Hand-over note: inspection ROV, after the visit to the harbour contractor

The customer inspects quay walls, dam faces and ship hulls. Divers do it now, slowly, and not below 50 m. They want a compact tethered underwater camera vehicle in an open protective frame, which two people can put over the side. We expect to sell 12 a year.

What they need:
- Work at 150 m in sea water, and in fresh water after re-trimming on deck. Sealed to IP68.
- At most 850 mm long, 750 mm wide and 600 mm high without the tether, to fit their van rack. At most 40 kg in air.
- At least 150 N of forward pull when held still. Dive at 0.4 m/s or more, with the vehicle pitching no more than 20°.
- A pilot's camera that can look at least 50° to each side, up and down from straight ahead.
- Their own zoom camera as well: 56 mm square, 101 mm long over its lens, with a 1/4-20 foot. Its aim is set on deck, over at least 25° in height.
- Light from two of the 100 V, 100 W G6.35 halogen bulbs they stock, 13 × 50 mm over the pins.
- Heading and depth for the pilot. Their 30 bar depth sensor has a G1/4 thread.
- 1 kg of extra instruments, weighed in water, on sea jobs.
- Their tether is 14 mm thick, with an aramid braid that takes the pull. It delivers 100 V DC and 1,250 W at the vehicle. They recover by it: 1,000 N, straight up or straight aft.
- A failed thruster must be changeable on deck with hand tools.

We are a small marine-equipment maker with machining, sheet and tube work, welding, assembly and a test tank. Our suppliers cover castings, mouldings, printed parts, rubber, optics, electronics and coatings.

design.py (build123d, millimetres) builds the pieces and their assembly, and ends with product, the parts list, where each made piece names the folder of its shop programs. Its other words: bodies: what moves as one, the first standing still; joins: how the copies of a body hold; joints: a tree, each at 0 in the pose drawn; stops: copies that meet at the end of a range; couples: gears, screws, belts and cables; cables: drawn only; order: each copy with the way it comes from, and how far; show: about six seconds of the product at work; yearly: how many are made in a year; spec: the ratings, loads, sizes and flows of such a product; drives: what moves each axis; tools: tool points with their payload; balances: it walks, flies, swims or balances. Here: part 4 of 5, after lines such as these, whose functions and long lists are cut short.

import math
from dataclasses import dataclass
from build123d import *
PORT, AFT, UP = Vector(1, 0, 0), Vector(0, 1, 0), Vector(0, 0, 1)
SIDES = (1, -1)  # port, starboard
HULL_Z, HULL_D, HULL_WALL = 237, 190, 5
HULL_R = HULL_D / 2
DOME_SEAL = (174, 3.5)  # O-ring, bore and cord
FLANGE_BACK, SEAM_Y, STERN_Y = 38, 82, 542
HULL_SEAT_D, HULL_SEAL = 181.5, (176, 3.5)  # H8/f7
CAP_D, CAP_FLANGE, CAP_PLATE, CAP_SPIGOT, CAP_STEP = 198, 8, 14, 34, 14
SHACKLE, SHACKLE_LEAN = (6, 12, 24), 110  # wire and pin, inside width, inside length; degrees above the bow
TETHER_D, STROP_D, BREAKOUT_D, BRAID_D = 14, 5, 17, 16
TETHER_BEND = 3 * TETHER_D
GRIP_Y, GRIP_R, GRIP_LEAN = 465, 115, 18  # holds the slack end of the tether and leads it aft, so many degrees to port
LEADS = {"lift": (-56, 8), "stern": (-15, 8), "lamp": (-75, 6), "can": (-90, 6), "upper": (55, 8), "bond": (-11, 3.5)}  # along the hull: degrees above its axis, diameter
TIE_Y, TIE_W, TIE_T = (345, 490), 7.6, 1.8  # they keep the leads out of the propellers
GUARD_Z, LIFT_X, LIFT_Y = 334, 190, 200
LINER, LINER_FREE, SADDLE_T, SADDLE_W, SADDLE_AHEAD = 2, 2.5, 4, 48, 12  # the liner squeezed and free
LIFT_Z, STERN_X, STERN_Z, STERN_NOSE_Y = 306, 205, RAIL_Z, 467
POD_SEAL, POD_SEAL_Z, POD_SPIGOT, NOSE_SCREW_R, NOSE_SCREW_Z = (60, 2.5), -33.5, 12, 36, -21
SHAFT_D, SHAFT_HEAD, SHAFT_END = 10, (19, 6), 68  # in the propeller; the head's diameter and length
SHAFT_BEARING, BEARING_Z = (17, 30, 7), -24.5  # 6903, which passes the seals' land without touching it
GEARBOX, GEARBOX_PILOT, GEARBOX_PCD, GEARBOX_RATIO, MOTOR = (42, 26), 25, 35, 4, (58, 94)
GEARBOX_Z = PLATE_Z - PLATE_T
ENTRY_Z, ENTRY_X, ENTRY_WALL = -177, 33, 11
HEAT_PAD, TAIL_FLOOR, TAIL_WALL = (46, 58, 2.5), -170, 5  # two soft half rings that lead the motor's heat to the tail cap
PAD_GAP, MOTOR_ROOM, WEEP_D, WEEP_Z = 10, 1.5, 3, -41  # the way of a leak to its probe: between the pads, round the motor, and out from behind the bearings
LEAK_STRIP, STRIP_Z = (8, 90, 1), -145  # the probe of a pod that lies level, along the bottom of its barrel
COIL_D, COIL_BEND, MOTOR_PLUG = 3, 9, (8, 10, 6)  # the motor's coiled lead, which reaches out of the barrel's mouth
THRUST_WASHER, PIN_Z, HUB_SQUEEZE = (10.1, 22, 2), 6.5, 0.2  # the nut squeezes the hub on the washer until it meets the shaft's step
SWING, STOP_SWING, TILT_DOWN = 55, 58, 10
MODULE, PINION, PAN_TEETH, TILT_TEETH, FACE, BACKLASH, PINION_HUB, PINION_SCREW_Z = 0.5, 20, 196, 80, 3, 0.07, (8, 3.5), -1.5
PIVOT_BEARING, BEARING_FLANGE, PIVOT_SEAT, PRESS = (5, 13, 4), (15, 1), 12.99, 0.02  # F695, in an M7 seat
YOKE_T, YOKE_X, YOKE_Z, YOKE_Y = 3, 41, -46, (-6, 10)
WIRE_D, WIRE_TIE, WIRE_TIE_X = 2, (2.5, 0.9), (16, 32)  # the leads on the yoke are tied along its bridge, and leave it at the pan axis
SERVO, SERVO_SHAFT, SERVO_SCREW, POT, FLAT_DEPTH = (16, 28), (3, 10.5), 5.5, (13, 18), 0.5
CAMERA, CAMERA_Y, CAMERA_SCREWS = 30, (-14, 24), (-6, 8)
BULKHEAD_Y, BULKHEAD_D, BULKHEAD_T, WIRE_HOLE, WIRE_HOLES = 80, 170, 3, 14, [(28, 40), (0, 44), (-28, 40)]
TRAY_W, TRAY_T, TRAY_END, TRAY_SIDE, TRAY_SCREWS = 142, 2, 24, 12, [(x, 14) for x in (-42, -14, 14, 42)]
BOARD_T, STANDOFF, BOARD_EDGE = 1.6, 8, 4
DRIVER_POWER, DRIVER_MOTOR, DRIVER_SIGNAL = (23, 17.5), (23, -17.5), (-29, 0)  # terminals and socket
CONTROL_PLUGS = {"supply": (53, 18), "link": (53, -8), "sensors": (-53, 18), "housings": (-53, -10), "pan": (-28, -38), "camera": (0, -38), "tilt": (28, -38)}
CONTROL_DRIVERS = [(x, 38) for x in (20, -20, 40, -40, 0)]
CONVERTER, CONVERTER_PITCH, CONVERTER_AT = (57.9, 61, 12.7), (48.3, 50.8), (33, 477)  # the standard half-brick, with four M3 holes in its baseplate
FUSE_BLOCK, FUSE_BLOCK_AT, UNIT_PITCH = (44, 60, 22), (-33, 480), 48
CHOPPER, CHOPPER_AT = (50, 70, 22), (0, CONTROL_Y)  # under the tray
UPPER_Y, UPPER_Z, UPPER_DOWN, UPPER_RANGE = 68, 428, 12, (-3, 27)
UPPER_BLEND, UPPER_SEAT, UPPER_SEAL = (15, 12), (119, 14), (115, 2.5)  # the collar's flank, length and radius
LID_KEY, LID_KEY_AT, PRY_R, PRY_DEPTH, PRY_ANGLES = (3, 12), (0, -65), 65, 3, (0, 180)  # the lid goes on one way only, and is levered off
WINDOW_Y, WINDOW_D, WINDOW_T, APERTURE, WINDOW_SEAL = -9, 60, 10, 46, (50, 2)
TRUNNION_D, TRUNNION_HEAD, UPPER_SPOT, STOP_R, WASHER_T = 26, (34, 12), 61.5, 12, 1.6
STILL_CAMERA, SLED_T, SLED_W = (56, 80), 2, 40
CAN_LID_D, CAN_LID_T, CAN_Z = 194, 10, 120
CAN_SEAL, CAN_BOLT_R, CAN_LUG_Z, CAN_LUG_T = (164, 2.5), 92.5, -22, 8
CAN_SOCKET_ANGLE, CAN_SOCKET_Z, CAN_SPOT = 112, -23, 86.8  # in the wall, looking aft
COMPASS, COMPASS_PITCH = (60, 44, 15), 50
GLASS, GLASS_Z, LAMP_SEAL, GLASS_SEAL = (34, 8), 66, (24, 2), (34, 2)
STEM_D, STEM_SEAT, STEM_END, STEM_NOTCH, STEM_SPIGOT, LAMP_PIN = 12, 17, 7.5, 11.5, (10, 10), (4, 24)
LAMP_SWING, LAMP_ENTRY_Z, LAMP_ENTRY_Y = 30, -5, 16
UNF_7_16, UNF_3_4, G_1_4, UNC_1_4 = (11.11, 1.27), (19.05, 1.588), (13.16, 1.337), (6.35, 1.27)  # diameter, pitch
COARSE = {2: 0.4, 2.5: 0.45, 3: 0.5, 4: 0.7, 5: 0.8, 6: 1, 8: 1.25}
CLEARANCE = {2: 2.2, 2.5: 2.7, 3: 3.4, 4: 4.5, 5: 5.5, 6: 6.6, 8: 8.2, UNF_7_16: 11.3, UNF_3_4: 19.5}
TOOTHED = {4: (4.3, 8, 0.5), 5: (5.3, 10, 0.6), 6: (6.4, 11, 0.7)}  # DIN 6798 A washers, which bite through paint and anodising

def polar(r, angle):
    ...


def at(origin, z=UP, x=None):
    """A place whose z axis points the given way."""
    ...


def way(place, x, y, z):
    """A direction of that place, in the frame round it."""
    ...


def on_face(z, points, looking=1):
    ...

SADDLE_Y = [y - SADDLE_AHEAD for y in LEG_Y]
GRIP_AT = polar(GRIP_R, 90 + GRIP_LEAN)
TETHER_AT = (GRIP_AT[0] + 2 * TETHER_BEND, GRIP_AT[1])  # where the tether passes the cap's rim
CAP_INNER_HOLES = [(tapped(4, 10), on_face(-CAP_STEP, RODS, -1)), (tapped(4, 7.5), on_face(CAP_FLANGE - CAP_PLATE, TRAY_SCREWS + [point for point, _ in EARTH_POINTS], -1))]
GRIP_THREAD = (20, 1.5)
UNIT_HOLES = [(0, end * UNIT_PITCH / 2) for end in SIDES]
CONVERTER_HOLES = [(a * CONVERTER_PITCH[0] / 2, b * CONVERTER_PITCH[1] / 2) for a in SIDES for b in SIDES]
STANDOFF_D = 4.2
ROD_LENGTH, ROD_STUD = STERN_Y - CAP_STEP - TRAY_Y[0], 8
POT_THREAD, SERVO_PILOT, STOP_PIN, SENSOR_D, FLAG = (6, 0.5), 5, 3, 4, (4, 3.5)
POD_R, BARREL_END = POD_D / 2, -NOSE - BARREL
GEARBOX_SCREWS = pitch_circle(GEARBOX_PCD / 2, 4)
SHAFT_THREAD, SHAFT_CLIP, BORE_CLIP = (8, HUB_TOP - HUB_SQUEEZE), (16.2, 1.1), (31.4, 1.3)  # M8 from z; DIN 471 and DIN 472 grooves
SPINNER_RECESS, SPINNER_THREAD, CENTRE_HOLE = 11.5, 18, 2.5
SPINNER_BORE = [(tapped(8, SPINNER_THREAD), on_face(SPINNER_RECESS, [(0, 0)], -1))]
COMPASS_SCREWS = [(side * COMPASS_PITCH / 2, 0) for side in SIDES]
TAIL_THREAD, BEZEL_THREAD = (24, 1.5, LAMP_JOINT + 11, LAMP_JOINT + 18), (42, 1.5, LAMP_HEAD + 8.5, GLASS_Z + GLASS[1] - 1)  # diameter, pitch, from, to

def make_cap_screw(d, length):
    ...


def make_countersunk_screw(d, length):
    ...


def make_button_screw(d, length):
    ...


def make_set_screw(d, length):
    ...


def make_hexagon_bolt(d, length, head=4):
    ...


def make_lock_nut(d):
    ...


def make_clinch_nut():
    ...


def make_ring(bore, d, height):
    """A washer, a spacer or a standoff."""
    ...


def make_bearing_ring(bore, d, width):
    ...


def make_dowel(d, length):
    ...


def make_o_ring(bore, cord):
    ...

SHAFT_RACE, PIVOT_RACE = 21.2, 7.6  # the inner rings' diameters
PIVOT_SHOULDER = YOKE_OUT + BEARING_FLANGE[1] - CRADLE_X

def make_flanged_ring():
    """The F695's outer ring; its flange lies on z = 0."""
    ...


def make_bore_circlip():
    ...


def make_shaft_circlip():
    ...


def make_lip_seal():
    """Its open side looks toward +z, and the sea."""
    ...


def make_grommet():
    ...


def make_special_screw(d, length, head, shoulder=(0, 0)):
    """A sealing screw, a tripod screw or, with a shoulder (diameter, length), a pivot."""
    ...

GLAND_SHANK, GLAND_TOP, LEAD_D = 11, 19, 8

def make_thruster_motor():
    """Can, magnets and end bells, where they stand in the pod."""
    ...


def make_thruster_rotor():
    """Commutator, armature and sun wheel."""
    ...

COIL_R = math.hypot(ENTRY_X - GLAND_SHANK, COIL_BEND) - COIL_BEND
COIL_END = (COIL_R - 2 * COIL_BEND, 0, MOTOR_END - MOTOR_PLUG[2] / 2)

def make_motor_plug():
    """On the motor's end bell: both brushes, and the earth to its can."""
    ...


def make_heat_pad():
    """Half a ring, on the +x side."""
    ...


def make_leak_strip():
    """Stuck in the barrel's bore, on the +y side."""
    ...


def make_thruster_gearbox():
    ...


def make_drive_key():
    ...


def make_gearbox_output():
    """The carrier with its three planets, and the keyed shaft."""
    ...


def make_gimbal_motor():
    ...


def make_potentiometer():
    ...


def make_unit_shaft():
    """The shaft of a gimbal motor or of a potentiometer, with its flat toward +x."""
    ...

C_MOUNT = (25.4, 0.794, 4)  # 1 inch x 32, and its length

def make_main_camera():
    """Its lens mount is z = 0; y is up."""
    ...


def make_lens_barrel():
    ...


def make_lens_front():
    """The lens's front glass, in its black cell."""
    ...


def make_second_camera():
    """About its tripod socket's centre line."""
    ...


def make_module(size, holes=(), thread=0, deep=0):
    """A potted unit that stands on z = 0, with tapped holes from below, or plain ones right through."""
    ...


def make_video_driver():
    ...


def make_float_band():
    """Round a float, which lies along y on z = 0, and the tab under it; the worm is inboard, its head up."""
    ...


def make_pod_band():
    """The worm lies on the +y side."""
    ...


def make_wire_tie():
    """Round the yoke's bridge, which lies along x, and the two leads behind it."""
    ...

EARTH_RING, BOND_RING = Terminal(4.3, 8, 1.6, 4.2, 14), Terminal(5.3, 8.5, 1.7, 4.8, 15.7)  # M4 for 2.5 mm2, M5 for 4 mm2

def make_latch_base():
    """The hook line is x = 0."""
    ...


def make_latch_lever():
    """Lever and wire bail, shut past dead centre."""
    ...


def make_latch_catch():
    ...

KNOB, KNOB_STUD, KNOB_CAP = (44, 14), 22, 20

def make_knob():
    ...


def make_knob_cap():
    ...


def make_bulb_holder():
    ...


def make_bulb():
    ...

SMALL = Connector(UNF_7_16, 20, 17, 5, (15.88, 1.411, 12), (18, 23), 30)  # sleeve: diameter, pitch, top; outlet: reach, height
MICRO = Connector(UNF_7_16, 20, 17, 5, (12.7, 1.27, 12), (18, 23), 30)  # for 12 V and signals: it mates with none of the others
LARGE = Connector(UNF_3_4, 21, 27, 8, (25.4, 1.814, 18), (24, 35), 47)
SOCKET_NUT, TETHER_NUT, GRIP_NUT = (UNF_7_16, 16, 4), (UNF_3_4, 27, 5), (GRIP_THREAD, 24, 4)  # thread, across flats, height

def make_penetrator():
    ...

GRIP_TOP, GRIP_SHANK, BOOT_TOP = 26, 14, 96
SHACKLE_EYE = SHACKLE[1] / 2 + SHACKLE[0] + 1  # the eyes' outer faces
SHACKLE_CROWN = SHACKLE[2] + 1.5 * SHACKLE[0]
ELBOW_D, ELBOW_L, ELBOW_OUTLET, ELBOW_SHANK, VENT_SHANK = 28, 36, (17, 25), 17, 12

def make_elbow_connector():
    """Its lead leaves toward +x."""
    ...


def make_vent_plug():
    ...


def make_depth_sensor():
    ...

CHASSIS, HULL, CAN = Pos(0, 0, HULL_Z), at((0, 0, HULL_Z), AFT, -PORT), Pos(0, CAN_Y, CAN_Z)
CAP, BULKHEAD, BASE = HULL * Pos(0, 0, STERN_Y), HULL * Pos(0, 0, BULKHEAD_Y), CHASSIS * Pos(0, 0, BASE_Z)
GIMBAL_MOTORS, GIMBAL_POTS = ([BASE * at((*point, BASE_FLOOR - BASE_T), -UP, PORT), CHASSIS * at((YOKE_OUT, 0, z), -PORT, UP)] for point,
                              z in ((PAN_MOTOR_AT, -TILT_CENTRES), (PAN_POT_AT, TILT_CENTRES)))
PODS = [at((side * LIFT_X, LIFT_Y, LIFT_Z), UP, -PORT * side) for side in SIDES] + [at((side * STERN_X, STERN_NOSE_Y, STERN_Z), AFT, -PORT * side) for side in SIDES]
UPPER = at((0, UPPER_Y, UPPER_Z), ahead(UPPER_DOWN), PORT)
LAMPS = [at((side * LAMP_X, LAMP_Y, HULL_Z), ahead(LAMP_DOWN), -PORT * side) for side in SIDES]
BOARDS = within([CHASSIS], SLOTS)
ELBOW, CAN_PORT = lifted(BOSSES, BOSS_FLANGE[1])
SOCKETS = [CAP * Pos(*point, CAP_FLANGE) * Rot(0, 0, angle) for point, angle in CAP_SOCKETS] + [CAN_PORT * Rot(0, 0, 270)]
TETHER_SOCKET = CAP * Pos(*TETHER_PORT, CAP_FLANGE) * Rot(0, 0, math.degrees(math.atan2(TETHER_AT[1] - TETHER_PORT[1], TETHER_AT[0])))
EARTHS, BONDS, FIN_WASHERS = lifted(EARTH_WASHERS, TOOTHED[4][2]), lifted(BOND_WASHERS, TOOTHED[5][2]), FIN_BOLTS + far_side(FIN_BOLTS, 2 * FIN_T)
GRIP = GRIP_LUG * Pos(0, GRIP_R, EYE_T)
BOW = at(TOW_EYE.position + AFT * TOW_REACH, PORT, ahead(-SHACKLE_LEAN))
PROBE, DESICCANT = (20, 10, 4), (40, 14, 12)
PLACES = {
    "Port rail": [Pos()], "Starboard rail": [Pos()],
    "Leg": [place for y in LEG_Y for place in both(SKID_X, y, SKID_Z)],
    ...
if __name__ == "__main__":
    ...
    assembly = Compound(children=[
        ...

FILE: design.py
        *[place * make_ring(*TOOTHED[4]) for place in PLACES["Earth washer"]],  # Earth washer
        *[place * make_cap_screw(4, 8) for place in PLACES["Earth screw"]],  # Earth screw
        *[place * make_depth_sensor() for place in PLACES["Depth sensor"]],  # Depth sensor
        *[place * make_vent_plug() for place in PLACES["Vent plug"]],  # Vent plug
        *[place * make_grommet() for place in PLACES["Grommet"]],  # Grommet
        *[place * make_cap_screw(4, 8) for place in PLACES["Tray screw"]],  # Tray screw
        *[place * make_cap_screw(3, 5) for place in PLACES["Bulkhead screw"]],  # Bulkhead screw
        *[place * make_cap_screw(3, 10) for place in PLACES["Rod screw"]],  # Rod screw
        *[place * make_ring(3, STANDOFF_D, STANDOFF + TRAY_T) for place in PLACES["Standoff"]],  # Standoff
        *[place * make_cap_screw(3, 6) for place in PLACES["Board screw"]],  # Board screw
        *[place * make_video_driver() for place in PLACES["Video driver"]],  # Video driver
        *[place * make_module(CONVERTER, CONVERTER_HOLES, 3, 6) for place in PLACES["Converter"]],  # Converter
        *[place * make_module(FUSE_BLOCK, UNIT_HOLES, 3, 6) for place in PLACES["Fuse block"]],  # Fuse block
        *[place * make_module(CHOPPER, UNIT_HOLES, 3, 6) for place in PLACES["Brake chopper"]],  # Brake chopper
        *[place * make_cap_screw(3, 6) for place in PLACES["Unit screw"]],  # Unit screw
        *[place * make_module(DESICCANT) for place in PLACES["Desiccant"]],  # Desiccant
        *[place * make_module(PROBE) for place in PLACES["Leak probe"]],  # Leak probe
        *[place * make_leak_strip() for place in PLACES["Leak strip"]],  # Leak strip
        *[place * make_cap_screw(3, 10) for place in PLACES["Base screw"]],  # Base screw
        *[place * make_flanged_ring() for place in PLACES["Pivot bearing outer"]],  # Pivot bearing outer
        *[place * make_bearing_ring(PIVOT_BEARING[0], PIVOT_RACE, PIVOT_BEARING[2]) for place in PLACES["Pivot bearing inner"]],  # Pivot bearing inner
        *[place * make_ring(5.1, 7, 2) for place in PLACES["Pivot spacer"]],  # Pivot spacer
        *[place * make_special_screw(3, 4, (7.5, 3), (4.99, PIVOT_SHOULDER)) for place in PLACES["Pivot screw"]],  # Pivot screw
        *[place * make_gimbal_motor() for place in PLACES["Gimbal motor"]],  # Gimbal motor
        *[place * make_unit_shaft() for place in PLACES["Gimbal motor shaft"]],  # Gimbal motor shaft
        *[place * make_potentiometer() for place in PLACES["Potentiometer"]],  # Potentiometer
        *[place * make_unit_shaft() for place in PLACES["Potentiometer shaft"]],  # Potentiometer shaft
        *[place * make_countersunk_screw(2, 6) for place in PLACES["Gimbal screw"]],  # Gimbal screw
        *[place * make_countersunk_screw(2, 10) for place in PLACES["Wheel screw"]],  # Wheel screw
        *[place * make_set_screw(2, 3) for place in PLACES["Pinion screw"]],  # Pinion screw
        *[place * make_set_screw(4, 10) for place in PLACES["Spinner screw"]],  # Spinner screw
        *[place * make_dowel(*LAMP_PIN) for place in PLACES["Lamp stop"]],  # Lamp stop
        *[place * make_set_screw(3, 4) for place in PLACES["Hub screw"]],  # Hub screw
        *[place * make_dowel(STOP_PIN, 10) for place in PLACES["Pan stop"]],  # Pan stop
        *[place * make_dowel(STOP_PIN, 14) for place in PLACES["Tilt stop"]],  # Tilt stop
        *[place * make_wire_tie() for place in PLACES["Wire tie"]],  # Wire tie
        *[place * make_dowel(SENSOR_D, 8) for place in PLACES["Limit switch"]],  # Limit switch
        *[place * make_main_camera() for place in PLACES["Main camera"]],  # Main camera
        *[place * make_cap_screw(3, 6) for place in PLACES["Camera screw"]],  # Camera screw
        *[place * make_lens_barrel() for place in PLACES["Lens barrel"]],  # Lens barrel
        *[place * make_lens_front() for place in PLACES["Lens front"]],  # Lens front
        *[place * make_set_screw(3, 10) for place in PLACES["Collar screw"]],  # Collar screw
        *[place * make_thruster_motor() for place in PLACES["Thruster motor"]],  # Thruster motor
        *[place * make_thruster_rotor() for place in PLACES["Thruster rotor"]],  # Thruster rotor
        *[place * make_thruster_gearbox() for place in PLACES["Thruster gearbox"]],  # Thruster gearbox
        *[place * make_gearbox_output() for place in PLACES["Gearbox output"]],  # Gearbox output
        *[place * make_drive_key() for place in PLACES["Drive key"]],  # Drive key
        *[place * make_motor_plug() for place in PLACES["Motor plug"]],  # Motor plug
        *[place * make_heat_pad() for place in PLACES["Heat pad"]],  # Heat pad
        *[place * make_hexagon_bolt(6, 25) for place in PLACES["Fin bolt"]],  # Fin bolt
        *[place * make_ring(*TOOTHED[6]) for place in PLACES["Fin washer"]],  # Fin washer
        *[place * make_lock_nut(6) for place in PLACES["Fin nut"]],  # Fin nut
        *[place * make_o_ring(*POD_SEAL) for place in PLACES["Pod seal"]],  # Pod seal
        *[place * make_cap_screw(4, 14) for place in PLACES["Nose screw"]],  # Nose screw
        *[place * make_ring(*TOOTHED[4]) for place in PLACES["Nose washer"]],  # Nose washer
        *[place * make_pod_band() for place in PLACES["Pod band"]],  # Pod band
        *[place * make_lip_seal() for place in PLACES["Lip seal"]],  # Lip seal
        *[place * make_special_screw(5, 8, (9, 3.5)) for place in PLACES["Oil screw"]],  # Oil screw
        *[place * make_bearing_ring(SHAFT_BEARING[0], SHAFT_RACE, SHAFT_BEARING[2]) for place in PLACES["Shaft bearing inner"]],  # Shaft bearing inner
        *[place * make_bearing_ring(SHAFT_RACE + 0.1, *SHAFT_BEARING[1:]) for place in PLACES["Shaft bearing outer"]],  # Shaft bearing outer
        *[place * make_shaft_circlip() for place in PLACES["Shaft circlip"]],  # Shaft circlip
        *[place * make_bore_circlip() for place in PLACES["Bore circlip"]],  # Bore circlip
        *[place * make_countersunk_screw(3, 12) for place in PLACES["Gearbox screw"]],  # Gearbox screw
        *[place * make_countersunk_screw(3, 10) for place in PLACES["Plate screw"]],  # Plate screw
        *[place * make_ring(*THRUST_WASHER) for place in PLACES["Thrust washer"]],  # Thrust washer
        *[place * make_dowel(3, 24) for place in PLACES["Drive pin"]],  # Drive pin
        *[place * make_ring(8.4, 16, WASHER_T) for place in PLACES["Propeller washer"]],  # Propeller washer
        *[place * make_lock_nut(8) for place in PLACES["Propeller nut"]],  # Propeller nut
        *[place * make_penetrator() for place in PLACES["Penetrator"]],  # Penetrator
        *[place * make_o_ring(*WINDOW_SEAL) for place in PLACES["Window seal"]],  # Window seal
        *[place * make_countersunk_screw(3, 10) for place in PLACES["Bezel screw"]],  # Bezel screw
        *[place * make_o_ring(*UPPER_SEAL) for place in PLACES["Lid seal"]],  # Lid seal
        *[place * make_dowel(*LID_KEY) for place in PLACES["Lid key"]],  # Lid key
        *[place * make_cap_screw(3, 6) for place in PLACES["Sled screw"]],  # Sled screw
        *[place * make_second_camera() for place in PLACES["Second camera"]],  # Second camera
        *[place * make_special_screw(UNC_1_4[0], 8, (12, 3)) for place in PLACES["Tripod screw"]],  # Tripod screw
        *[place * make_elbow_connector() for place in PLACES["Elbow connector"]],  # Elbow connector
        *[place * make_latch_base() for place in PLACES["Latch base"]],  # Latch base
        *[place * make_latch_lever() for place in PLACES["Latch lever"]],  # Latch lever
        *[place * make_latch_catch() for place in PLACES["Latch catch"]],  # Latch catch
        *[place * make_button_screw(2.5, 6) for place in PLACES["Latch screw"]],  # Latch screw
        *[place * make_set_screw(6, 16) for place in PLACES["Swing stop"]],  # Swing stop
        *[place * make_ring(8.4, 16, WASHER_T) for place in PLACES["Friction washer"]],  # Friction washer
        *[place * make_knob() for place in PLACES["Knob"]],  # Knob
        *[place * make_knob_cap() for place in PLACES["Knob cap"]],  # Knob cap
        *[place * make_cap_screw(8, 20) for place in PLACES["Clamp screw"]],  # Clamp screw
        *[place * make_float_band() for place in PLACES["Float band"]],  # Float band
        *[place * make_o_ring(*CAN_SEAL) for place in PLACES["Can seal"]],  # Can seal
        *[place * make_cap_screw(4, 30) for place in PLACES["Can screw"]],  # Can screw
        *[place * make_clinch_nut() for place in PLACES["Mount nut"]],  # Mount nut
        *[place * make_cap_screw(4, 20) for place in PLACES["Mount screw"]],  # Mount screw
        *[place * make_module(COMPASS, COMPASS_SCREWS, CLEARANCE[3]) for place in PLACES["Compass"]],  # Compass
        *[place * make_cap_screw(3, 20) for place in PLACES["Compass screw"]],  # Compass screw
        *[place * make_o_ring(*LAMP_SEAL) for place in PLACES["Lamp seal"]],  # Lamp seal
        *[place * make_o_ring(*GLASS_SEAL) for place in PLACES["Glass seal"]],  # Glass seal
        *[place * make_dowel(*GLASS) for place in PLACES["Lamp glass"]],  # Lamp glass
        *[place * make_bulb_holder() for place in PLACES["Bulb holder"]],  # Bulb holder
        *[place * make_cap_screw(2, 10) for place in PLACES["Holder screw"]],  # Holder screw
        *[place * make_bulb() for place in PLACES["Bulb"]],  # Bulb
        *[place * make_set_screw(4, 10) for place in PLACES["Lamp screw"]],  # Lamp screw
    ])


# ---------------------------------------------------------------- the product

ALUMINIUM, TUBE_ALLOY, SHEET_ALLOY, STAINLESS = "aluminium 6061-T6", "aluminium 6063-T6", "aluminium 5052-H32", "stainless steel 316"
WHITE, BLACK, BARE, ANODISED, STEEL, RUBBER, PLASTIC = "white paint", "black paint", "aluminium", "anodised aluminium", "stainless steel", "black rubber", "white plastic"


def made(material, finish, *names):
    return {name: {"folder": name.lower().replace(" ", "_"), "material": material, "finish": finish} for name in names}


def a4(size, *names):
    return {name: {"bought": size, "material": STAINLESS, "finish": STEEL} for name in names}


def unit(name, material, finish, grams, *threads):
    return {"bought": name, "material": material, "finish": finish, "grams": grams, **({"threads": list(threads)} if threads else {})}


def thread(size, start, end, male=True, place=Pos()):
    """A thread along the z axis of a place."""
    d, pitch = size[:2] if isinstance(size, tuple) else (size, COARSE[size])
    return {"male": male, "d": d, "pitch": pitch, "from": list((place * Pos(0, 0, start)).position), "to": list((place * Pos(0, 0, end)).position)}


def tapped_holes(size, deep, places):
    return [thread(size, 0, -deep, False, place) for place in places]


def connector(kind, name, socket, plug, contacts, finish=RUBBER):
    top, moulded = kind.sleeve[2], f"moulded right-angle plug with locking sleeve for bulkhead size {name}"
    return (unit(f"underwater bulkhead connector {name}, with O-ring", STAINLESS, STEEL, socket, thread(kind.thread, 0, -kind.shank), thread(kind.sleeve, top, kind.neck)),
            unit(moulded, "rubber CR", finish, plug, thread(kind.sleeve, kind.neck + 0.5, top, False)), unit(moulded, "brass C360", "brass", contacts))


# 0.40 N m at the motor gives 1.49 after the gearbox, and 1.39 after the seals; the 30 W that it loses leave by the heat pad and the gearbox
THRUSTER_DRIVE = "planetary gear motor 58 x 94, rare-earth magnets, 100 V DC 220 W, 5200 rpm, gearbox 4:1"
STRAIN_RELIEF = "cable gland M20 x 1.5 with rubber bend restrictor, for 14 mm cable, holds 150 N"
GIMBAL_DRIVE, POTENTIOMETER = "gear motor 16 mm, 12 V 2 W, 200:1, 0.15 N m", "multi-turn potentiometer 13 mm, 10 k, 5 turns"
PIVOT, LATCH = "flanged ball bearing F695, 5 x 13 x 4", "toggle latch 40 x 24, wire bail, stainless, 300 N"
CLAMP_KNOB, MAIN_LENS = "fluted knob 44 mm, M8 x 22 stainless stud", "C-mount lens 6 mm f/1.2"

PIECES = {
    **made(TUBE_ALLOY, BLACK, "Port rail", "Starboard rail", "Leg", "Lift guard", "Stern guard", "Cross tube", "Guard post", "Stern post"),
    **made(ALUMINIUM, BLACK, "Tube cap", "Tube insert", "Camera post", "Pan base"),
    **made(SHEET_ALLOY, BLACK, "Saddle", "Float pad", "Ballast tray", "Can bracket", "Bulkhead", "Yoke"),
    **made("rubber EPDM", RUBBER, "Saddle liner", "Strap liner"),
    **made(STAINLESS, WHITE, "Hull strap"),
    **made(STAINLESS, "dark grey paint", "Keel weight", "Trim weight"),
    **made(ALUMINIUM, WHITE, "Hull tube", "Bow flange", "Dome ring", "Stern cap", "Lift lug", "Stern lug", "Tether eye", "Grip lug", "Barrel", "Tail cap", "Fin", "Seal carrier",
           "Upper housing", "Upper lid", "Trunnion", "Socket boss", "Float tube", "Float cap", "Can", "Can lid", "Can lug"),
    **made("acrylic", "clear", "Dome", "Window"),
    **made(SHEET_ALLOY, BARE, "Tray", "Cradle", "Camera sled"),
    **made(ALUMINIUM, BARE, "Chassis rod", "Lens collar", "Motor plate", "Oil ring", "Window bezel", "Port lamp tail", "Starboard lamp tail", "Lamp body", "Lamp bezel"),
    **made("FR4", "green plastic", "Driver board", "Control board"),
    **made(STAINLESS, STEEL, "Pan shaft", "Propeller shaft", "Lamp stem"),
    **made(ALUMINIUM, "black anodised aluminium", "Pan wheel"), **made(ALUMINIUM, ANODISED, "Tilt wheel"),
    **made("brass C360", "brass", "Pinion"),
    **made("PA12", PLASTIC, "Left propeller", "Right propeller"),
    **made("acetal (POM)", PLASTIC, "Spinner", "Chassis guide"),
    **made(ALUMINIUM, WHITE, "Tow plate", "Tow eye"), **made(ALUMINIUM, BARE, "Limit flag"),
    **a4("ISO4762 M2x10", "Holder screw"), **a4("ISO4762 M3x6", "Board screw", "Unit screw", "Camera screw", "Sled screw"), **a4("ISO4762 M3x10", "Base screw", "Rod screw"),
    **a4("ISO4762 M5x10", "Cap bond screw"), **a4("ISO10642 M5x16", "Bond screw"), **a4("ISO10642 M6x16", "Post screw"), **a4("CLINCH M4", "Mount nut"),
    **a4("ISO4762 M3x20", "Compass screw"), **a4("ISO4762 M4x8", "Tray screw", "Earth screw"), **a4("ISO4762 M4x14", "Nose screw"), **a4("ISO4762 M4x20", "Anode screw", "Mount screw"),
    **a4("ISO4762 M3x5", "Bulkhead screw"), **a4("ISO4762 M4x16", "Hull anode screw"), **a4("ISO4762 M4x30", "Can screw"), **a4("ISO4762 M5x16", "Strap bolt", "Bond bolt", "Tow screw"),
    **a4("ISO4762 M8x20", "Clamp screw"), **a4("ISO7380 M2.5x6", "Latch screw"),
    **a4("ISO10642 M2x6", "Gimbal screw"), **a4("ISO10642 M2x10", "Wheel screw"), **a4("ISO4026 M2x3", "Pinion screw"), **a4("ISO4026 M4x10", "Spinner screw", "Lamp screw"),
    **a4("ISO10642 M3x10", "Plate screw", "Bezel screw"), **a4("ISO10642 M3x12", "Gearbox screw"), **a4("ISO10642 M5x12", "Saddle screw", "Cap screw"),
    **a4("ISO4026 M3x4", "Hub screw"), **a4("ISO4026 M3x10", "Collar screw"),
    **a4("ISO4026 M6x6", "Frame plug"), **a4("ISO4026 M6x16", "Swing stop"),
    "Ring screw": {"bought": "ISO4762 M4x25", "material": STAINLESS, "finish": WHITE},
    **a4("ISO4017 M6x25", "Fin bolt"), **a4("ISO4017 M6x20", "Keel bolt"), **a4("ISO4017 M6x35", "Trim bolt"), **a4("DIN315 M6", "Wing nut"), **a4("ISO7089 M8", "Propeller washer"),
    **a4("ISO10511 M4", "Anode nut"), **a4("ISO7040 M5", "Strap nut", "Bond nut"), **a4("ISO7040 M6", "Fin nut", "Keel nut"), **a4("ISO7040 M8", "Propeller nut"),
    **a4("ISO2338 3x10", "Pan stop"), **a4("ISO2338 3x14", "Tilt stop"), **a4("ISO2338 4x24", "Lamp stop"), **a4("ISO2338 3x24", "Drive pin"),
    **a4("ISO2338 4x10", "Cap key"), **a4("ISO2338 3x12", "Lid key"), **a4("STANDOFF M3x10", "Standoff"),
    **{name: {"bought": "ORING {}x{}".format(*size), "material": "rubber NBR"} for name, size in (
        ("Dome seal", DOME_SEAL), ("Hull seal", HULL_SEAL), ("Pod seal", POD_SEAL), ("Window seal", WINDOW_SEAL), ("Lid seal", UPPER_SEAL), ("Can seal", CAN_SEAL))},
    **{name: {"bought": "ORING {}x{}".format(*size), "material": "rubber FKM"} for name, size in (("Lamp seal", LAMP_SEAL), ("Glass seal", GLASS_SEAL))},
    "Trim washer": unit("spring lock washer M6, DIN 127 B, 6.1 x 11.8 x 1.6", STAINLESS, STEEL, 0.9),
    **{name: unit("toothed lock washer M{}, DIN 6798 A, {} x {} x {}".format(size, *TOOTHED[size]), STAINLESS, STEEL, grams)
       for name, size, grams in (("Earth washer", 4, 0.14), ("Anode washer", 4, 0.14), ("Nose washer", 4, 0.14), ("Bond washer", 5, 0.26), ("Fin washer", 6, 0.35))},
    "Thrust washer": unit("thrust washer 10 x 22 x 2", STAINLESS, STEEL, 4.8), "Drive key": unit("parallel key DIN6885 A 3 x 3 x 16", "steel C45", "bright steel", 1.1),
    "Shackle": unit("D shackle 6 mm, working load 3 kN", STAINLESS, STEEL, 22, thread(SHACKLE[0], -SHACKLE[1] / 2, -SHACKLE_EYE, False)),
    "Shackle pin": unit("screw pin M6 of a 6 mm shackle", STAINLESS, STEEL, 8, thread(SHACKLE[0], -SHACKLE[1] / 2, -SHACKLE_EYE)),
    "Earth terminal": unit("bare ring terminal 2.5 mm2, M4", "copper", "tin", 1.2), "Bond terminal": unit("bare ring terminal 4 mm2, M5", "copper", "tin", 1.5),
    **{name: unit(f"thin lock nut {label}, hexagon {across}, {height} thick", STAINLESS, STEEL, grams, thread(size, 0, height, False))
       for name, label, (size, across, height), grams in (
           ("Socket nut", "7/16-20 UNF", SOCKET_NUT, 4), ("Tether nut", "3/4-16 UNF", TETHER_NUT, 14), ("Grip nut", "M20 x 1.5", GRIP_NUT, 6))},
    "Heat pad": unit("self-adhesive thermal gap pad, half ring 58 x 46 x 2.5, 6 W/mK", "silicone", "grey rubber", 3.5),
    "Lead tie": {**unit("cable tie 7.6 x 750, nylon, 540 N", "PA6", PLASTIC, 10), "flexible": True},
    "Wire tie": {**unit("cable tie 2.5 x 100, nylon, 80 N", "PA6", "black plastic", 0.2), "flexible": True},
    "Friction washer": {"bought": "NYLON M8"},
    "Shaft bearing inner": {"bought": "BEARING 6903"}, "Shaft bearing outer": {"bought": "BEARING 6903"},
    "Pivot bearing inner": unit(PIVOT, "bearing steel 100Cr6", "steel", 0.7), "Pivot bearing outer": unit(PIVOT, "bearing steel 100Cr6", "steel", 2),
    "Pivot spacer": unit("spacer sleeve 5 x 7 x 2", STAINLESS, STEEL, 0.3),
    "Bore circlip": {**unit("bore circlip DIN 472 30 x 1.2, groove 31.4 x 1.3", "spring steel", "blackened spring steel", 2), "flexible": True},
    "Shaft circlip": {**unit("shaft circlip DIN 471 17 x 1, groove 16.2 x 1.1", "spring steel", "blackened spring steel", 0.8), "flexible": True},
    "Lip seal": unit("rotary shaft seal 12 x 24 x 7, PTFE lip in a stainless case, 25 bar", "PTFE", "black plastic", 6),
    "Grommet": unit("rubber grommet 11 x 14 x 3", "rubber", RUBBER, 0.6),
    "Oil screw": unit("sealing screw M5 x 8, O-ring under its head", STAINLESS, STEEL, 3, thread(5, 0, -8)),
    "Pivot screw": unit("shoulder screw 5 x 12, M3", STAINLESS, STEEL, 3, thread(3, -PIVOT_SHOULDER, -PIVOT_SHOULDER - 4)),
    "Tripod screw": unit("camera screw 1/4-20 x 8", STAINLESS, STEEL, 4, thread(UNC_1_4, 0, -8)),
    "Thruster motor": unit(THRUSTER_DRIVE, "mild steel S235", "zinc steel", 640), "Thruster rotor": unit(THRUSTER_DRIVE, "copper", "copper", 410),
    "Motor plug": unit(THRUSTER_DRIVE, "PA6", PLASTIC, 1),
    "Thruster gearbox": unit(THRUSTER_DRIVE, "steel C45", "blackened steel", 165, *tapped_holes(3, 8, on_face(GEARBOX_Z, GEARBOX_SCREWS))),
    "Gearbox output": unit(THRUSTER_DRIVE, "case-hardening steel 16MnCr5", "steel", 56),
    "Gimbal motor": unit(GIMBAL_DRIVE, "mild steel S235", "blackened steel", 26, *tapped_holes(2, 4.5, on_face(0, [(side * SERVO_SCREW, 0) for side in SIDES]))),
    "Gimbal motor shaft": unit(GIMBAL_DRIVE, "stainless steel 420", "steel", 1),
    "Potentiometer": unit(POTENTIOMETER, "brass C360", "black plastic", 8, thread(POT_THREAD, 0, YOKE_T)),
    "Potentiometer shaft": unit(POTENTIOMETER, "stainless steel 303", "steel", 1),
    "Limit switch": unit("reflective photo sensor 4 x 8, pulsed, range 2 mm, 5 V, three-core lead", "PBT-GF30", "black plastic", 0.5),
    "Main camera": unit("colour video camera 30 mm, C-mount, 12 V 2 W", ALUMINIUM, BLACK, 55, thread(C_MOUNT, 0, -C_MOUNT[2] - 1, False),
                        *tapped_holes(3, 5, [at((0, -CAMERA / 2, CAMERA_Y[0] - y), -AFT) for y in CAMERA_SCREWS])),
    "Lens barrel": unit(MAIN_LENS, ALUMINIUM, "#cfcabc paint", 70, thread(C_MOUNT, 0, -C_MOUNT[2])), "Lens front": unit(MAIN_LENS, "glass", "black plastic", 10),
    "Second camera": unit("zoom video camera 56 mm, 12 V 4 W, 1/4-20 foot", "ABS", "black plastic", 330, *tapped_holes(UNC_1_4, 7, [at((0, -STILL_CAMERA[0] / 2, 0), -AFT)])),
    "Video driver": unit("two-input video switch and line driver module 75 ohm, 12 V 1 W", "FR4", "zinc steel", 45),
    "Converter": unit("isolated half-brick DC converter, 43 to 160 V in, 12 V out, 50 W", ALUMINIUM, "black plastic", 110, *tapped_holes(3, 6, on_face(0, CONVERTER_HOLES, -1))),
    "Fuse block": unit("fused distribution block, seven ways of 6.3 A slow, 250 V DC 30 A", "PBT-GF30", "grey plastic", 75, *tapped_holes(3, 6, on_face(0, UNIT_HOLES, -1))),
    "Brake chopper": unit("brake chopper with resistor, 115 V DC, 6.8 ohm, 200 J a stop", ALUMINIUM, ANODISED, 130, *tapped_holes(3, 6, on_face(0, UNIT_HOLES, -1))),
    "Compass": unit("fluxgate compass module with pitch and roll sensor, 12 V 0.3 W", "ABS", "grey plastic", 45), "Desiccant": unit("self-adhesive desiccant cartridge 5 g", "ABS", "black plastic", 7),
    "Leak probe": unit("self-adhesive leak sensor, two-core lead", "FR4", "blue plastic", 1),
    "Leak strip": unit("self-adhesive leak sensor strip 8 x 90, two-core lead", "PET", "blue plastic", 1),
    "Depth sensor": unit("pressure sensor 30 bar, G1/4 with bonded seal, 5 V", STAINLESS, STEEL, 38, thread(G_1_4, 0, -CAP_PLATE)),
    "Vent plug": unit("vacuum test plug 7/16-20 UNF, with O-ring", "acetal (POM)", PLASTIC, 6, thread(UNF_7_16, 0, -VENT_SHANK)),
    **dict(zip(("Socket", "Plug", "Plug contacts"), connector(SMALL, "7/16-20 UNF, two poles and earth, 300 V 10 A", 30, 10, 6))),
    **dict(zip(("Signal socket", "Signal plug", "Signal contacts"), connector(MICRO, "7/16-20 UNF, eight fine pins, 50 V 3 A", 26, 7, 4, "blue rubber"))),
    **dict(zip(("Tether socket", "Tether plug", "Tether contacts"), connector(LARGE, "3/4-16 UNF, DC power inlet 100 V 25 A, with earth, sense, coaxial and data contacts", 110, 32, 24))),
    "Elbow connector": unit("right-angle underwater connector 7/16-20 UNF, with O-ring, eight fine pins, 50 V 3 A", STAINLESS, STEEL, 114, thread(UNF_7_16, 0, -ELBOW_SHANK)),
    "Penetrator": unit("cable gland for 300 m, 7/16-20 UNF, with O-ring, for 5 to 8 mm cable", STAINLESS, STEEL, 22, thread(UNF_7_16, 0, -GLAND_SHANK)),
    "Tether grip": unit(STRAIN_RELIEF, STAINLESS, STEEL, 62, thread(GRIP_THREAD, 0, -GRIP_SHANK)), "Bend restrictor": unit(STRAIN_RELIEF, "rubber CR", RUBBER, 12),
    "Latch base": unit(LATCH, STAINLESS, STEEL, 4), "Latch lever": unit(LATCH, STAINLESS, STEEL, 7), "Latch catch": unit("catch plate 16 mm, stainless", STAINLESS, STEEL, 1.4),
    "Knob": unit(CLAMP_KNOB, "PA6-GF30", "black plastic", 34, thread(8, 0, -KNOB_STUD)), "Knob cap": unit(CLAMP_KNOB, "PA6", "#f08a1e plastic", 1.4),
    "Float band": {**unit("worm-drive hose clip 70 to 90, band 12 wide, stainless, DIN 3017", STAINLESS, STEEL, 32), "flexible": True},
    "Pod band": {**unit("worm-drive hose clip 70 to 90, band 9 wide, stainless, DIN 3017", STAINLESS, STEEL, 20), "flexible": True},
    "Anode": unit("zinc anode 70 x 20 x 10", "zinc", "zinc", 83),
    "Lamp glass": unit("borosilicate sight glass 34 x 8", "glass", "clear", 16), "Bulb": unit("halogen bulb G6.35, 100 V 100 W, 13 x 50", "glass", "clear", 4),
    "Bulb holder": unit("ceramic lamp holder G6.35, 250 V 10 A, with an earth tag under its screw", "ceramic", PLASTIC, 4),
}
PIECES["Bow flange"]["inside"] = BLACK

PIECES["Chassis rod"]["threads"] = [thread(4, ROD_LENGTH + 1.6, ROD_LENGTH + ROD_STUD)]
PIECES["Stern cap"]["threads"] = tapped_holes(4, 10, CAP_INNER_HOLES[0][1])
PIECES["Propeller shaft"]["threads"] = [thread(8, SHAFT_THREAD[1] + 2.5, SHAFT_END)]
PIECES["Spinner"]["threads"] = tapped_holes(8, SPINNER_THREAD, SPINNER_BORE[0][1])
PIECES["Port lamp tail"]["threads"] = PIECES["Starboard lamp tail"]["threads"] = [thread(TAIL_THREAD, *TAIL_THREAD[2:])]
PIECES["Lamp body"]["threads"] = [thread(TAIL_THREAD, TAIL_THREAD[2] - 1, TAIL_THREAD[3], False), thread(BEZEL_THREAD, *BEZEL_THREAD[2:])]
PIECES["Lamp bezel"]["threads"] = [thread(BEZEL_THREAD, BEZEL_THREAD[2] - 2.2, BEZEL_THREAD[3] - 1.5, False)]


def copies(*names, share=(0, 1)):
    """All copies of these pieces, or the k-th of n equal shares; a name with its number is that copy."""
    found, (k, n) = [], share
    for name in names:
        count = len(PLACES.get(name, ()))
        found += [f"{name}-{number + 1}" for number in range(k * count // n, (k + 1) * count // n)] if count else [name]
    return found


def place_of(copy):
    name, number = copy.rsplit("-", 1)
    return PLACES[name][int(number) - 1]


def axis_of(place):
    return [round(value, 6) for value in way(place, 0, 0, 1)]


def joined(how, first, second):
    """Pairs the copies in turn; one of the second may take several of the first."""
    return [[copy, second[k * len(second) // len(first)], how] for k, copy in enumerate(first)]


RAILS, THRUSTERS, SIDE_NAMES = copies("Port rail", "Starboard rail"), ("port lift", "starboard lift", "port stern", "starboard stern"), ("port", "starboard")
PROPELLER_COPIES = ("Left propeller-1", "Right propeller-1", "Left propeller-2", "Right propeller-2")
LAMP_TAILS = copies("Port lamp tail", "Starboard lamp tail")

BODIES = {
    "vehicle": [],
    "pan": copies("Yoke", "Pan shaft", "Pan wheel", "Hub screw", "Pivot spacer", "Pan stop", "Limit flag-1", "Pivot bearing inner-1", "Pivot bearing inner-2", "Pivot bearing outer-3",
                  "Pivot bearing outer-4",
                  "Gimbal motor-2", "Potentiometer-2", "Gimbal screw-3", "Gimbal screw-4", "Limit switch-3", "Limit switch-4", "Wire tie"),
    "tilt": copies("Cradle", "Tilt wheel", "Wheel screw", "Tilt stop", "Limit flag-2", "Pivot bearing inner-3", "Pivot bearing inner-4", "Pivot screw",
                   "Main camera", "Camera screw", "Lens barrel", "Lens front", "Lens collar", "Collar screw"),
    "pan motor": ["Pinion-1", "Pinion screw-1", "Gimbal motor shaft-1"], "pan sensor": ["Pinion-2", "Pinion screw-2", "Potentiometer shaft-1"],
    "tilt motor": ["Pinion-3", "Pinion screw-3", "Gimbal motor shaft-2"], "tilt sensor": ["Pinion-4", "Pinion screw-4", "Potentiometer shaft-2"],
    **{f"{name} propeller": [PROPELLER_COPIES[k]] + copies("Propeller shaft", "Gearbox output", "Drive key", "Shaft bearing inner", "Shaft circlip", "Thrust washer", "Drive pin",
                                                          "Propeller washer", "Propeller nut", "Spinner", "Spinner screw", share=(k, 4)) for k, name in enumerate(THRUSTERS)},
    **{f"{name} rotor": copies("Thruster rotor", share=(k, 4)) for k, name in enumerate(THRUSTERS)},
    "upper camera": copies("Upper housing", "Upper lid", "Trunnion", "Socket boss-1", "Window", "Window seal", "Window bezel", "Bezel screw", "Lid seal", "Camera sled", "Sled screw",
                           "Second camera", "Tripod screw",
                           "Elbow connector", "Latch base", "Latch lever", "Latch catch", "Latch screw", "Swing stop", "Friction washer", "Knob", "Knob cap", "Clamp screw",
                           "Vent plug-2", "Leak probe-2", "Lid key", "Socket nut-10"),
    "shackle": copies("Shackle", "Shackle pin"),
    **{f"{name} lamp": [LAMP_TAILS[k], f"Penetrator-{5 + k}"] + copies("Lamp body", "Lamp bezel", "Lamp seal", "Glass seal", "Lamp glass", "Bulb holder", "Holder screw", "Bulb",
            "Lamp screw", "Lamp stop", share=(k, 2))
       for k, name in enumerate(SIDE_NAMES)},
}

JOINS = [
    *joined("weld", copies("Leg"), RAILS * 2), *joined("weld", copies("Leg"), copies("Saddle")), *joined("weld", copies("Cross tube") * 2, RAILS),
    *[pair for name in ("Guard post", "Stern post", "Stern guard") for pair in joined("weld", copies(name), RAILS)], *joined("weld", RAILS, copies("Ballast tray")),
    *joined("weld", copies("Guard post", "Tube insert"), copies("Lift guard") * 2), *joined("weld", copies("Stern post"), copies("Stern guard")),
    *joined("weld", copies("Tube cap"), copies("Lift guard", "Stern guard", "Stern guard")),
    *joined("weld", copies("Float pad"), ["Lift guard-1", "Stern guard-1", "Lift guard-2", "Stern guard-2"]),
    *joined("weld", copies("Bow flange", "Lift lug", "Stern lug", "Tether eye", "Grip lug"), copies("Hull tube")), *joined("weld", copies("Tow eye"), copies("Tow plate")),
    *joined("weld", copies("Tail cap", "Fin"), copies("Barrel") * 2), *joined("weld", copies("Trunnion", "Socket boss-1"), copies("Upper housing")),
    *joined("weld", copies("Float cap"), copies("Float tube")), *joined("weld", copies("Can lug", "Socket boss-2"), copies("Can")),
    *joined("weld", copies("Can bracket"), ["Saddle-1"]), *joined("press", copies("Mount nut"), copies("Can bracket")),
    *joined("glue", copies("Saddle liner", "Strap liner"), copies("Saddle", "Hull strap")),
    *joined("glue", copies("Leak probe", "Leak strip"), copies("Bulkhead", "Upper lid", "Can", "Tail cap-1", "Tail cap-2", "Barrel-3", "Barrel-4")),
    *joined("glue", copies("Desiccant", "Limit flag"), copies("Bulkhead", "Pan wheel", "Cradle")),
    *joined("glue", copies("Limit switch"), copies("Pan base", "Yoke")), *joined("glue", copies("Heat pad"), copies("Tail cap")),
    *joined("press", copies("Standoff"), copies("Tray")), *joined("press", copies("Pan shaft"), copies("Yoke")), *joined("press", copies("Chassis guide"), copies("Chassis rod")),
    *joined("press", copies("Lamp stem"), copies("Bow flange")), *joined("press", copies("Cap key", "Lid key"), copies("Stern cap", "Upper lid")),
    *joined("press", copies("Pan stop", "Tilt stop", "Lamp stop"), copies("Pan wheel", "Cradle") + LAMP_TAILS),
    *joined("press", copies("Pivot bearing outer"), copies("Pan base", "Yoke")),
    *joined("press", copies("Lip seal"), copies("Seal carrier")),
    *joined("press", copies("Shaft bearing inner"), copies("Propeller shaft")),
    *joined("clamp", copies("Float band"), copies("Float tube")), *joined("clamp", copies("Float band"), copies("Float pad")),
    *joined("clamp", copies("Pod band"), ["Barrel-3", "Tail cap-3", "Barrel-4", "Tail cap-4"]),
    *joined("snap", copies("Bore circlip"), copies("Seal carrier")),  # sprung from 27.9 into its groove
    *joined("tie", copies("Lead tie"), copies("Hull tube")), *joined("tie", copies("Wire tie"), copies("Yoke")),
    *joined("press", copies("Bulb"), copies("Bulb holder")),  # sprung contacts grip its pins
    *joined("glue", copies("Lens front"), copies("Lens barrel")),
]


def hinge(name, on, place, axis=None, **more):
    return {"name": name, "type": "hinge", "on": on, "moves": name, "at": list(place.position), "axis": list(axis or axis_of(place)), **more}


JOINTS = [
    hinge("pan", "vehicle", CHASSIS, range=[-SWING, SWING]), hinge("tilt", "pan", CHASSIS, -PORT, range=[TILT_DOWN - SWING, TILT_DOWN + SWING]),
    hinge("pan motor", "vehicle", GIMBAL_MOTORS[0], UP), hinge("pan sensor", "vehicle", GIMBAL_POTS[0], UP), hinge("tilt motor", "pan", GIMBAL_MOTORS[1]),
    hinge("tilt sensor", "pan", GIMBAL_POTS[1]),
    *[hinge(f"{name} {part}", "vehicle", pod) for name, pod in zip(THRUSTERS, PODS) for part in ("propeller", "rotor")],
    hinge("upper camera", "vehicle", UPPER, -PORT, range=list(UPPER_RANGE), holds_by=["Friction washer-3", "Camera post-1"]),
    *[hinge(f"{name} lamp", "vehicle", LAMPS[k], -PORT, range=[-LAMP_SWING, LAMP_SWING], holds_by=[f"Lamp screw-{k + 1}", f"Lamp stem-{k + 1}"]) for k,
      name in enumerate(SIDE_NAMES)],
    hinge("shackle", "vehicle", BOW, slack=True),
]

COUPLES = [
    *[{"follows": f"{axis} {part}", "drive": axis, "ratio": -teeth / PINION, "between": [BODIES[f"{axis} {part}"][0], wheel]}
      for axis, teeth, wheel in (("pan", PAN_TEETH, "Pan wheel-1"), ("tilt", TILT_TEETH, "Tilt wheel-1")) for part in ("motor", "sensor")],
    *[{"follows": f"{name} rotor", "drive": f"{name} propeller", "ratio": GEARBOX_RATIO, "between": copies("Thruster rotor", "Gearbox output", share=(k, 4)), "unit": True} for k,
      name in enumerate(THRUSTERS)],
]

DRIVES = [
    {"joint": "pan", "by": ["Gimbal motor-1", "Gimbal motor shaft-1"], "rated": 0.5, "peak": 1, "speed": 16},
    {"joint": "tilt", "by": ["Gimbal motor-2", "Gimbal motor shaft-2"], "rated": 0.4, "peak": 0.5, "speed": 30},
    *[{"joint": f"{name} propeller", "by": copies("Thruster motor", "Thruster rotor", share=(k, 4)), **({"rated": 0.81, "peak": 0.81, "speed": 6000} if k < 2 else {"rated": 1.35, "peak": 1.62, "speed": 7800})} for k, name in enumerate(THRUSTERS)],
]


# ---------------------------------------------------------------- cables

def spot(place, x=0, y=0, z=0):
    return (place * Pos(x, y, z)).position


def run(radius, *corners, body="vehicle"):
    """Straights between the corners, which are rounded to the radius, or as far as their neighbours allow."""
    points = [Vector(*corner) for corner in corners]
    legs = [b - a for a, b in zip(points, points[1:])]
    wanted = [0] + [radius * math.tan(math.radians(a.get_angle(b) / 2)) for a, b in zip(legs, legs[1:])] + [0]
    room = [min(1, leg.length / max(wanted[k] + wanted[k + 1], 1e-9)) for k, leg in enumerate(legs)]
    cut = [0] + [wanted[k + 1] * min(room[k:k + 2]) for k in range(len(legs) - 1)] + [0]
    through = []
    for k, leg in enumerate(legs):
        ends = (points[k] + leg.normalized() * cut[k], points[k + 1] - leg.normalized() * cut[k + 1])
        ends = ends if (ends[1] - ends[0]).length > 2 else ends[k == len(legs) - 1:][:1]
        through += [[body, list(end), list(leg.normalized())] for end in ends]
    return through


def drape(*points, body="vehicle"):
    """A free curve through all points but the first and the last, which give its ends their direction."""
    points = [Vector(*point) for point in points]
    return [[body, list(b), list(((c - b).normalized() + (b - a).normalized()).normalized())] for a, b, c in zip(points, points[1:], points[2:])]


def end_of(body, place, z, sense=1):
    """A cable's point on a place's z axis."""
    return [[body, list(spot(place, z=z)), list(way(place, 0, 0, sense))]]


def cable(d, finish, *parts):
    return {"d": d, "finish": finish, "through": [point for part in parts for point in part]}


def by_hull(side, angle, y, r=HULL_R + 11):
    """Beside the hull, so many degrees above its axis."""
    across, up = polar(r, angle)
    return side * across, y, HULL_Z + up


def from_plug(k, side, angle, r=CAP_D / 2 + 11):
    """Out of a plug on the stern cap, and forward round its rim."""
    reach, rise = SMALL.outlet
    return spot(SOCKETS[k], reach, 0, rise), by_hull(side, angle, STERN_Y + CAP_FLANGE + rise, r)


def tied(k, side, name, leaving=None):
    """From its plug forward: under the rear tie, over the rear saddle, and under the front tie."""
    angle, d = LEADS[name]
    low, high = HULL_R + d / 2, HULL_R + 11
    return *from_plug(k, side, leaving or angle), *(by_hull(side, angle, y, r) for y, r in (
        (TIE_Y[1] + 14, low), (TIE_Y[1] - 11, low), (SADDLE_Y[1] + SADDLE_W + 3, high), (SADDLE_Y[1] - 5, high), (TIE_Y[0] + 26, low), (TIE_Y[0] - 12, low)))


def into_ring(place, kind, straight):
    return [spot(place, kind.end + ahead_of, 0, kind.tube / 2) for ahead_of in (straight, 0)]


def coiled(pod):
    """From the gland, two turns round the tail's room, and in to the motor's plug."""
    start, points = math.degrees(math.atan2(COIL_BEND, ENTRY_X - GLAND_SHANK)), [((ENTRY_X - GLAND_SHANK, 0, ENTRY_Z), (-1, 0, 0))]
    rise = (COIL_END[2] - ENTRY_Z) / (720 - start)
    for angle in (start, *range(90, 721, 90)):
        points.append(((*polar(COIL_R, angle), ENTRY_Z + rise * (angle - start)), (*polar(1, angle + 90), 0)))
    points += [((COIL_R - COIL_BEND, COIL_BEND, COIL_END[2]), (-1, 0, 0)), (COIL_END, (0, -1, 0))]
    return [["vehicle", list(spot(pod, *point)), list(way(pod, *heading))] for point, heading in points]


def from_strip(pod, sump):
    """From a leak strip along the bottom of the pod, under the motor, between the heat pads and behind the coil to the gland."""
    under, inward, behind = MOTOR[0] / 2 + MOTOR_ROOM / 2, ENTRY_X - ENTRY_WALL - 3.5, ENTRY_Z - 3
    corners = ((36.4, STRIP_Z), (36, STRIP_Z - 2), (33.5, BARREL_END + 4), (33.5, TAIL_FLOOR + 10), (under, TAIL_FLOOR + 5.5), (under, TAIL_FLOOR + 0.7), (inward, TAIL_FLOOR + 0.7),
               (inward, behind))
    return run(3.5, *[spot(sump, 0, r, z) for r, z in corners], spot(pod, 10, 0, behind), spot(pod, ENTRY_X - GLAND_SHANK, 0, behind))


def inside(x, y, z):
    return x, y, HULL_Z + z


def terminal(board, point):
    return spot(board, *point, BOARD_T)


def jumper(start, end, height, d=2.5, finish="red plastic"):
    """Up from one terminal, along over the tray, and down to another."""
    return cable(d, finish, run(4 * d, start, inside(start.X, start.Y, height), inside(end.X, end.Y, height), end))


def over_edge(start, side, height=30):
    """From a terminal round the tray's edge."""
    return start, inside(start.X, start.Y, height), inside(side * 77, start.Y, height), inside(side * 77, start.Y, -32)


def to_cap(end):
    return (end.X, STERN_Y - 42, end.Z), end


def through_bulkhead(hole, k, end):
    """The k-th wire through a grommet, and down to its socket."""
    x, _, z = spot(PLACES["Grommet"][hole], *polar(2.6, 90 * k + 45))
    return (x, BULKHEAD_Y - 12, z), (x, end.Y, z), (end.X, end.Y, z - 12), end


def off_yoke(side, row, *corners):
    """A lead of the tilt axis: down the back of the yoke's arm, along its bridge to the pan axis, over the pan motor, and in a slack bight up to its grommet."""
    k, edge, level = 2 + row if side > 0 else 1 - row, YOKE_Y[1] + (row + 0.5) * WIRE_D, YOKE_Z - YOKE_T / 2
    arm, x = side * (YOKE_X + YOKE_T / 2), side * (row + 0.5) * 1.1 * WIRE_D
    tied_part = run(3 * WIRE_D, *corners, inside(arm, edge + 1, -32), inside(arm, edge, level), inside(x, edge, level), inside(x, 22, level), body="pan")
    bight = run(3 * WIRE_D, *[inside(x + dx, y, z) for dx, y, z in TILT_BIGHT], *through_bulkhead(2, (1, 2, 0, 3)[k], CONTROLS["tilt"] + PORT * (3 * k - 4.5)))
    return cable(WIRE_D, SIGNAL, tied_part, bight)


TILT_BIGHT = [(0, 39, -36), (0, 41, -22), (14, 55, -22), (15, 59, -44), (17, 76, -44), (19, 75, 4), (26, 58, 24), (28, 58, 40)]  # full pan takes 20 of its slack
CONTROLS = {name: terminal(PLACES["Control board"][0], point) for name, point in CONTROL_PLUGS.items()}
PINS = [spot(socket, z=-SMALL.shank) for socket in SOCKETS]
TETHER_PINS = [spot(TETHER_SOCKET, *polar(6, angle), -LARGE.shank) for angle in (210, 288, 138, 66, 0)]  # power, link, video, earth, sense
FUSES = [spot(PLACES["Fuse block"][0], x, y, FUSE_BLOCK[2]) for y in (-22, -12, -2, 8) for x in (10, -10)]
CONVERTER_IN, CONVERTER_OUT, VIDEO_IN, VIDEO_OUT = [spot(PLACES["Converter"][0], 0, y, CONVERTER[2]) for y in (20, -20)] + [spot(BOARDS[5], 0, y, 10) for y in (20, -20)]
CHOPPER_IN = spot(PLACES["Brake chopper"][0], 0, -CHOPPER[1] / 2, CHOPPER[2] / 2)
BOND_ANGLE, BOND_D = LEADS["bond"]
POD_GLANDS, LAMP_GLANDS = PLACES["Penetrator"][:4], PLACES["Penetrator"][4:]
YELLOW, BRAID, ORANGE, SIGNAL, GREEN_YELLOW = "#e8c020 rubber", "#c8a020 rubber", "#e89a20 rubber", "grey plastic", "green-yellow plastic"

# The tether's aramid braid leaves its jacket in a moulded breakout and goes on as the strop, good for 10 kN, which is spliced to the shackle.
# On deck both lie forward along the hull's back, the tether in a black chafe sleeve; in the water they stream aft.
# Strop and shackle reach 790 from the tow eye, which is 130 from the bend restrictor: the loop's 1040 stay slack whichever way the tether pulls.
# For work straight under the boat, and for level lifts on deck, the shackle goes to the eye over the centre of mass.
# It is moved only on deck: a vehicle that works on its stern eye is hauled out by it, bow down.
BREAKOUT, BIGHT_Y = (226, 62, 379), spot(GRIP, z=BOOT_TOP).Y + TETHER_BEND
ON_HULL = run(TETHER_BEND, spot(GRIP, z=BOOT_TOP), spot(GRIP, z=BOOT_TOP + TETHER_BEND), (-46, BIGHT_Y, 367), (-46, 420, 367), (-39, 330, 350), (-39, 290, 350))
TETHER_PATH = drape((-39, 290, 350), (-39, 255, 353), (-47, 221, 367), (-60, 184, 396), (-73, 158, 435), (-71, 140, 476), (-43, 130, 504), (-9, 127, 516),
                    (29, 128, 526), (67, 130, 529), (110, 130, 524), (152, 124, 506), (186, 114, 479), (210, 98, 444), (221, 82, 415), BREAKOUT,
                    (234, 42, 343), (243, 22, 310), (252, -3, 271), (258, -29, 227), (255, -57, 181), (244, -95, 134), (228, -135, 89), (212, -175, 54), (196, -215, 20))
CHAFE, LOOP, MOULDING, SLEEVED = TETHER_PATH[:3], TETHER_PATH[2:15], TETHER_PATH[14:17], TETHER_PATH[16:]

OUTER_CABLES = [
    cable(TETHER_D, RUBBER, run(TETHER_BEND, spot(TETHER_SOCKET, LARGE.outlet[0], 0, LARGE.outlet[1]), spot(CAP, *TETHER_AT, CAP_FLANGE + LARGE.outlet[1]),
                                *[spot(HULL, *point, GRIP_Y - GRIP_SHANK - TETHER_BEND) for point in (TETHER_AT, GRIP_AT)], spot(GRIP, z=BOOT_TOP))),
    cable(TETHER_D, RUBBER, ON_HULL, CHAFE), cable(TETHER_D, YELLOW, LOOP), cable(BREAKOUT_D, YELLOW, MOULDING), cable(BRAID_D, BRAID, SLEEVED),
    cable(STROP_D, RUBBER, [["shackle", list(spot(BOW, SHACKLE_CROWN)), list(way(BOW, 1, 0, 0))]],
          drape(spot(BOW), (0, 614, 290), (0, 603, 325), (0, 570, 342), (0, 500, 349), (0, 410, 358), (2, 320, 368), (6, 245, 383), (19, 195, 402),
                (50, 160, 420), (84, 138, 418), (118, 120, 406), (151, 102, 396), (183, 86, 390), (210, 71, 382), BREAKOUT, (240, 52, 370))),
    *[cable(LEAD_D, ORANGE, run(40, *tied(k, side, "lift"), (side * 30, 262, 114), (side * 30, LIFT_Y, 112), (side * 90, LIFT_Y, 120),
                                spot(POD_GLANDS[k], z=GLAND_TOP + 14), spot(POD_GLANDS[k], z=-GLAND_SHANK))) for k, side in enumerate(SIDES)],
    *[cable(LEAD_D, RUBBER, run(28, *tied(2 + k, side, "stern"), by_hull(side, -8, STERN_NOSE_Y + ENTRY_Z), spot(POD_GLANDS[2 + k], z=-GLAND_SHANK)))
      for k, side in enumerate(SIDES)],
    *[cable(6, RUBBER, run(40, *tied(4 + k, side, "lamp"), by_hull(side, -75, 285), (side * 55, 218, 143), (side * 95, 172, 158), (side * 122, 118, 160), (side * 134, 100, 163)),
            end_of(f"{SIDE_NAMES[k]} lamp", LAMP_GLANDS[k], GLAND_TOP, -1), end_of(f"{SIDE_NAMES[k]} lamp", LAMP_GLANDS[k], -GLAND_SHANK, -1)) for k, side in enumerate(SIDES)],
    cable(LEAD_D, RUBBER, run(30, *tied(6, 1, "upper", 45), by_hull(1, 55, 215)),
          drape((61, 215, 324), (58, 176, 343), (90, 142, 391), (93, 119, 397), (82, 91, 387)),
          [["upper camera", list(spot(ELBOW, ELBOW_OUTLET[0], 0, ELBOW_OUTLET[1])), list(way(ELBOW, -1, 0, 0))]]),
    cable(6, RUBBER, run(30, *tied(7, 1, "can"), by_hull(1, -90, 285), (0, 235, CAN_Z + CAN_SOCKET_Z), spot(SOCKETS[8], 40, 0, MICRO.outlet[1]),
                         spot(SOCKETS[8], MICRO.outlet[0], 0, MICRO.outlet[1]))),
    # O-rings and oxide part the stern cap from the hull, and rubber liners the hull from the frame: a bonding lead bridges each
    cable(BOND_D, GREEN_YELLOW, run(11, *into_ring(BONDS[3], BOND_RING, 16)[::-1], *[by_hull(1, BOND_ANGLE, TIE_Y[1] + dy, HULL_R + BOND_D / 2) for dy in (14, -11)],
                                    by_hull(1, BOND_ANGLE + 3, SADDLE_Y[1] + SADDLE_W + 3), *into_ring(BONDS[0], BOND_RING, 12))),
    cable(BOND_D, GREEN_YELLOW, run(11, *into_ring(BONDS[1], BOND_RING, 12)[::-1], *into_ring(BONDS[2], BOND_RING, 22))),
]

INNER_WIRES = [
    cable(5, "red plastic", run(16, TETHER_PINS[0], (0, FUSE_BLOCK_AT[1] + 20, TETHER_PINS[0].Z), inside(FUSE_BLOCK_AT[0], FUSE_BLOCK_AT[1] + 20, 42),
                                inside(FUSE_BLOCK_AT[0], FUSE_BLOCK_AT[1] + 20, FUSE_BLOCK[2]))),
    cable(2, "red plastic", run(8, TETHER_PINS[4], (TETHER_PINS[4].X, FUSE_BLOCK_AT[1] + 20, TETHER_PINS[4].Z), inside(FUSE_BLOCK_AT[0] - 12, FUSE_BLOCK_AT[1] + 20, 48),
                                inside(FUSE_BLOCK_AT[0] - 12, FUSE_BLOCK_AT[1] + 20, FUSE_BLOCK[2]))),  # the sense pair
    cable(3, GREEN_YELLOW, run(9, TETHER_PINS[3], TETHER_PINS[3] - AFT * 20, spot(EARTHS[0], EARTH_RING.end + 13, 0, 26), *into_ring(EARTHS[0], EARTH_RING, 13))),
    *[cable(1.6, GREEN_YELLOW, run(5, spot(socket, -3.4, 0, -SMALL.shank), spot(socket, -3.4, 0, -CAP_PLATE - 16 - k), spot(EARTHS[1 + k % 2], EARTH_RING.end + 5.5, 0, 15.5 + k),
                                   *into_ring(EARTHS[1 + k % 2], EARTH_RING, 5.5))) for k, socket in enumerate(SOCKETS[:6])],
    *[jumper(FUSES[k], terminal(BOARDS[k], DRIVER_POWER), 49 + 2.5 * k, 3) for k in range(5)],
    cable(3, "red plastic", run(10, *over_edge(FUSES[7], -1, 38), inside(0, CHOPPER_IN.Y + 40, CHOPPER_IN.Z - HULL_Z), CHOPPER_IN)),
    *[jumper(start + PORT * pole, end + PORT * pole, height + pole, 2, finish) for start, end, height in ((FUSES[5], CONVERTER_IN, 34), (CONVERTER_OUT, CONTROLS["supply"], 33))
      for pole, finish in ((1.1, "red plastic"), (-1.1, "black plastic"))],
    *[jumper(terminal(PLACES["Control board"][0], point), terminal(BOARDS[k], DRIVER_SIGNAL), 54 - 4 * k, finish=SIGNAL) for k, point in enumerate(CONTROL_DRIVERS)],
    *[cable(3, "blue plastic", run(10, *over_edge(terminal(BOARDS[board], DRIVER_MOTOR), side), *to_cap(PINS[k]))) for k,
      (board, side) in enumerate(((2, 1), (3, -1), (0, 1), (1, -1), (4, 1), (4, 1)))],
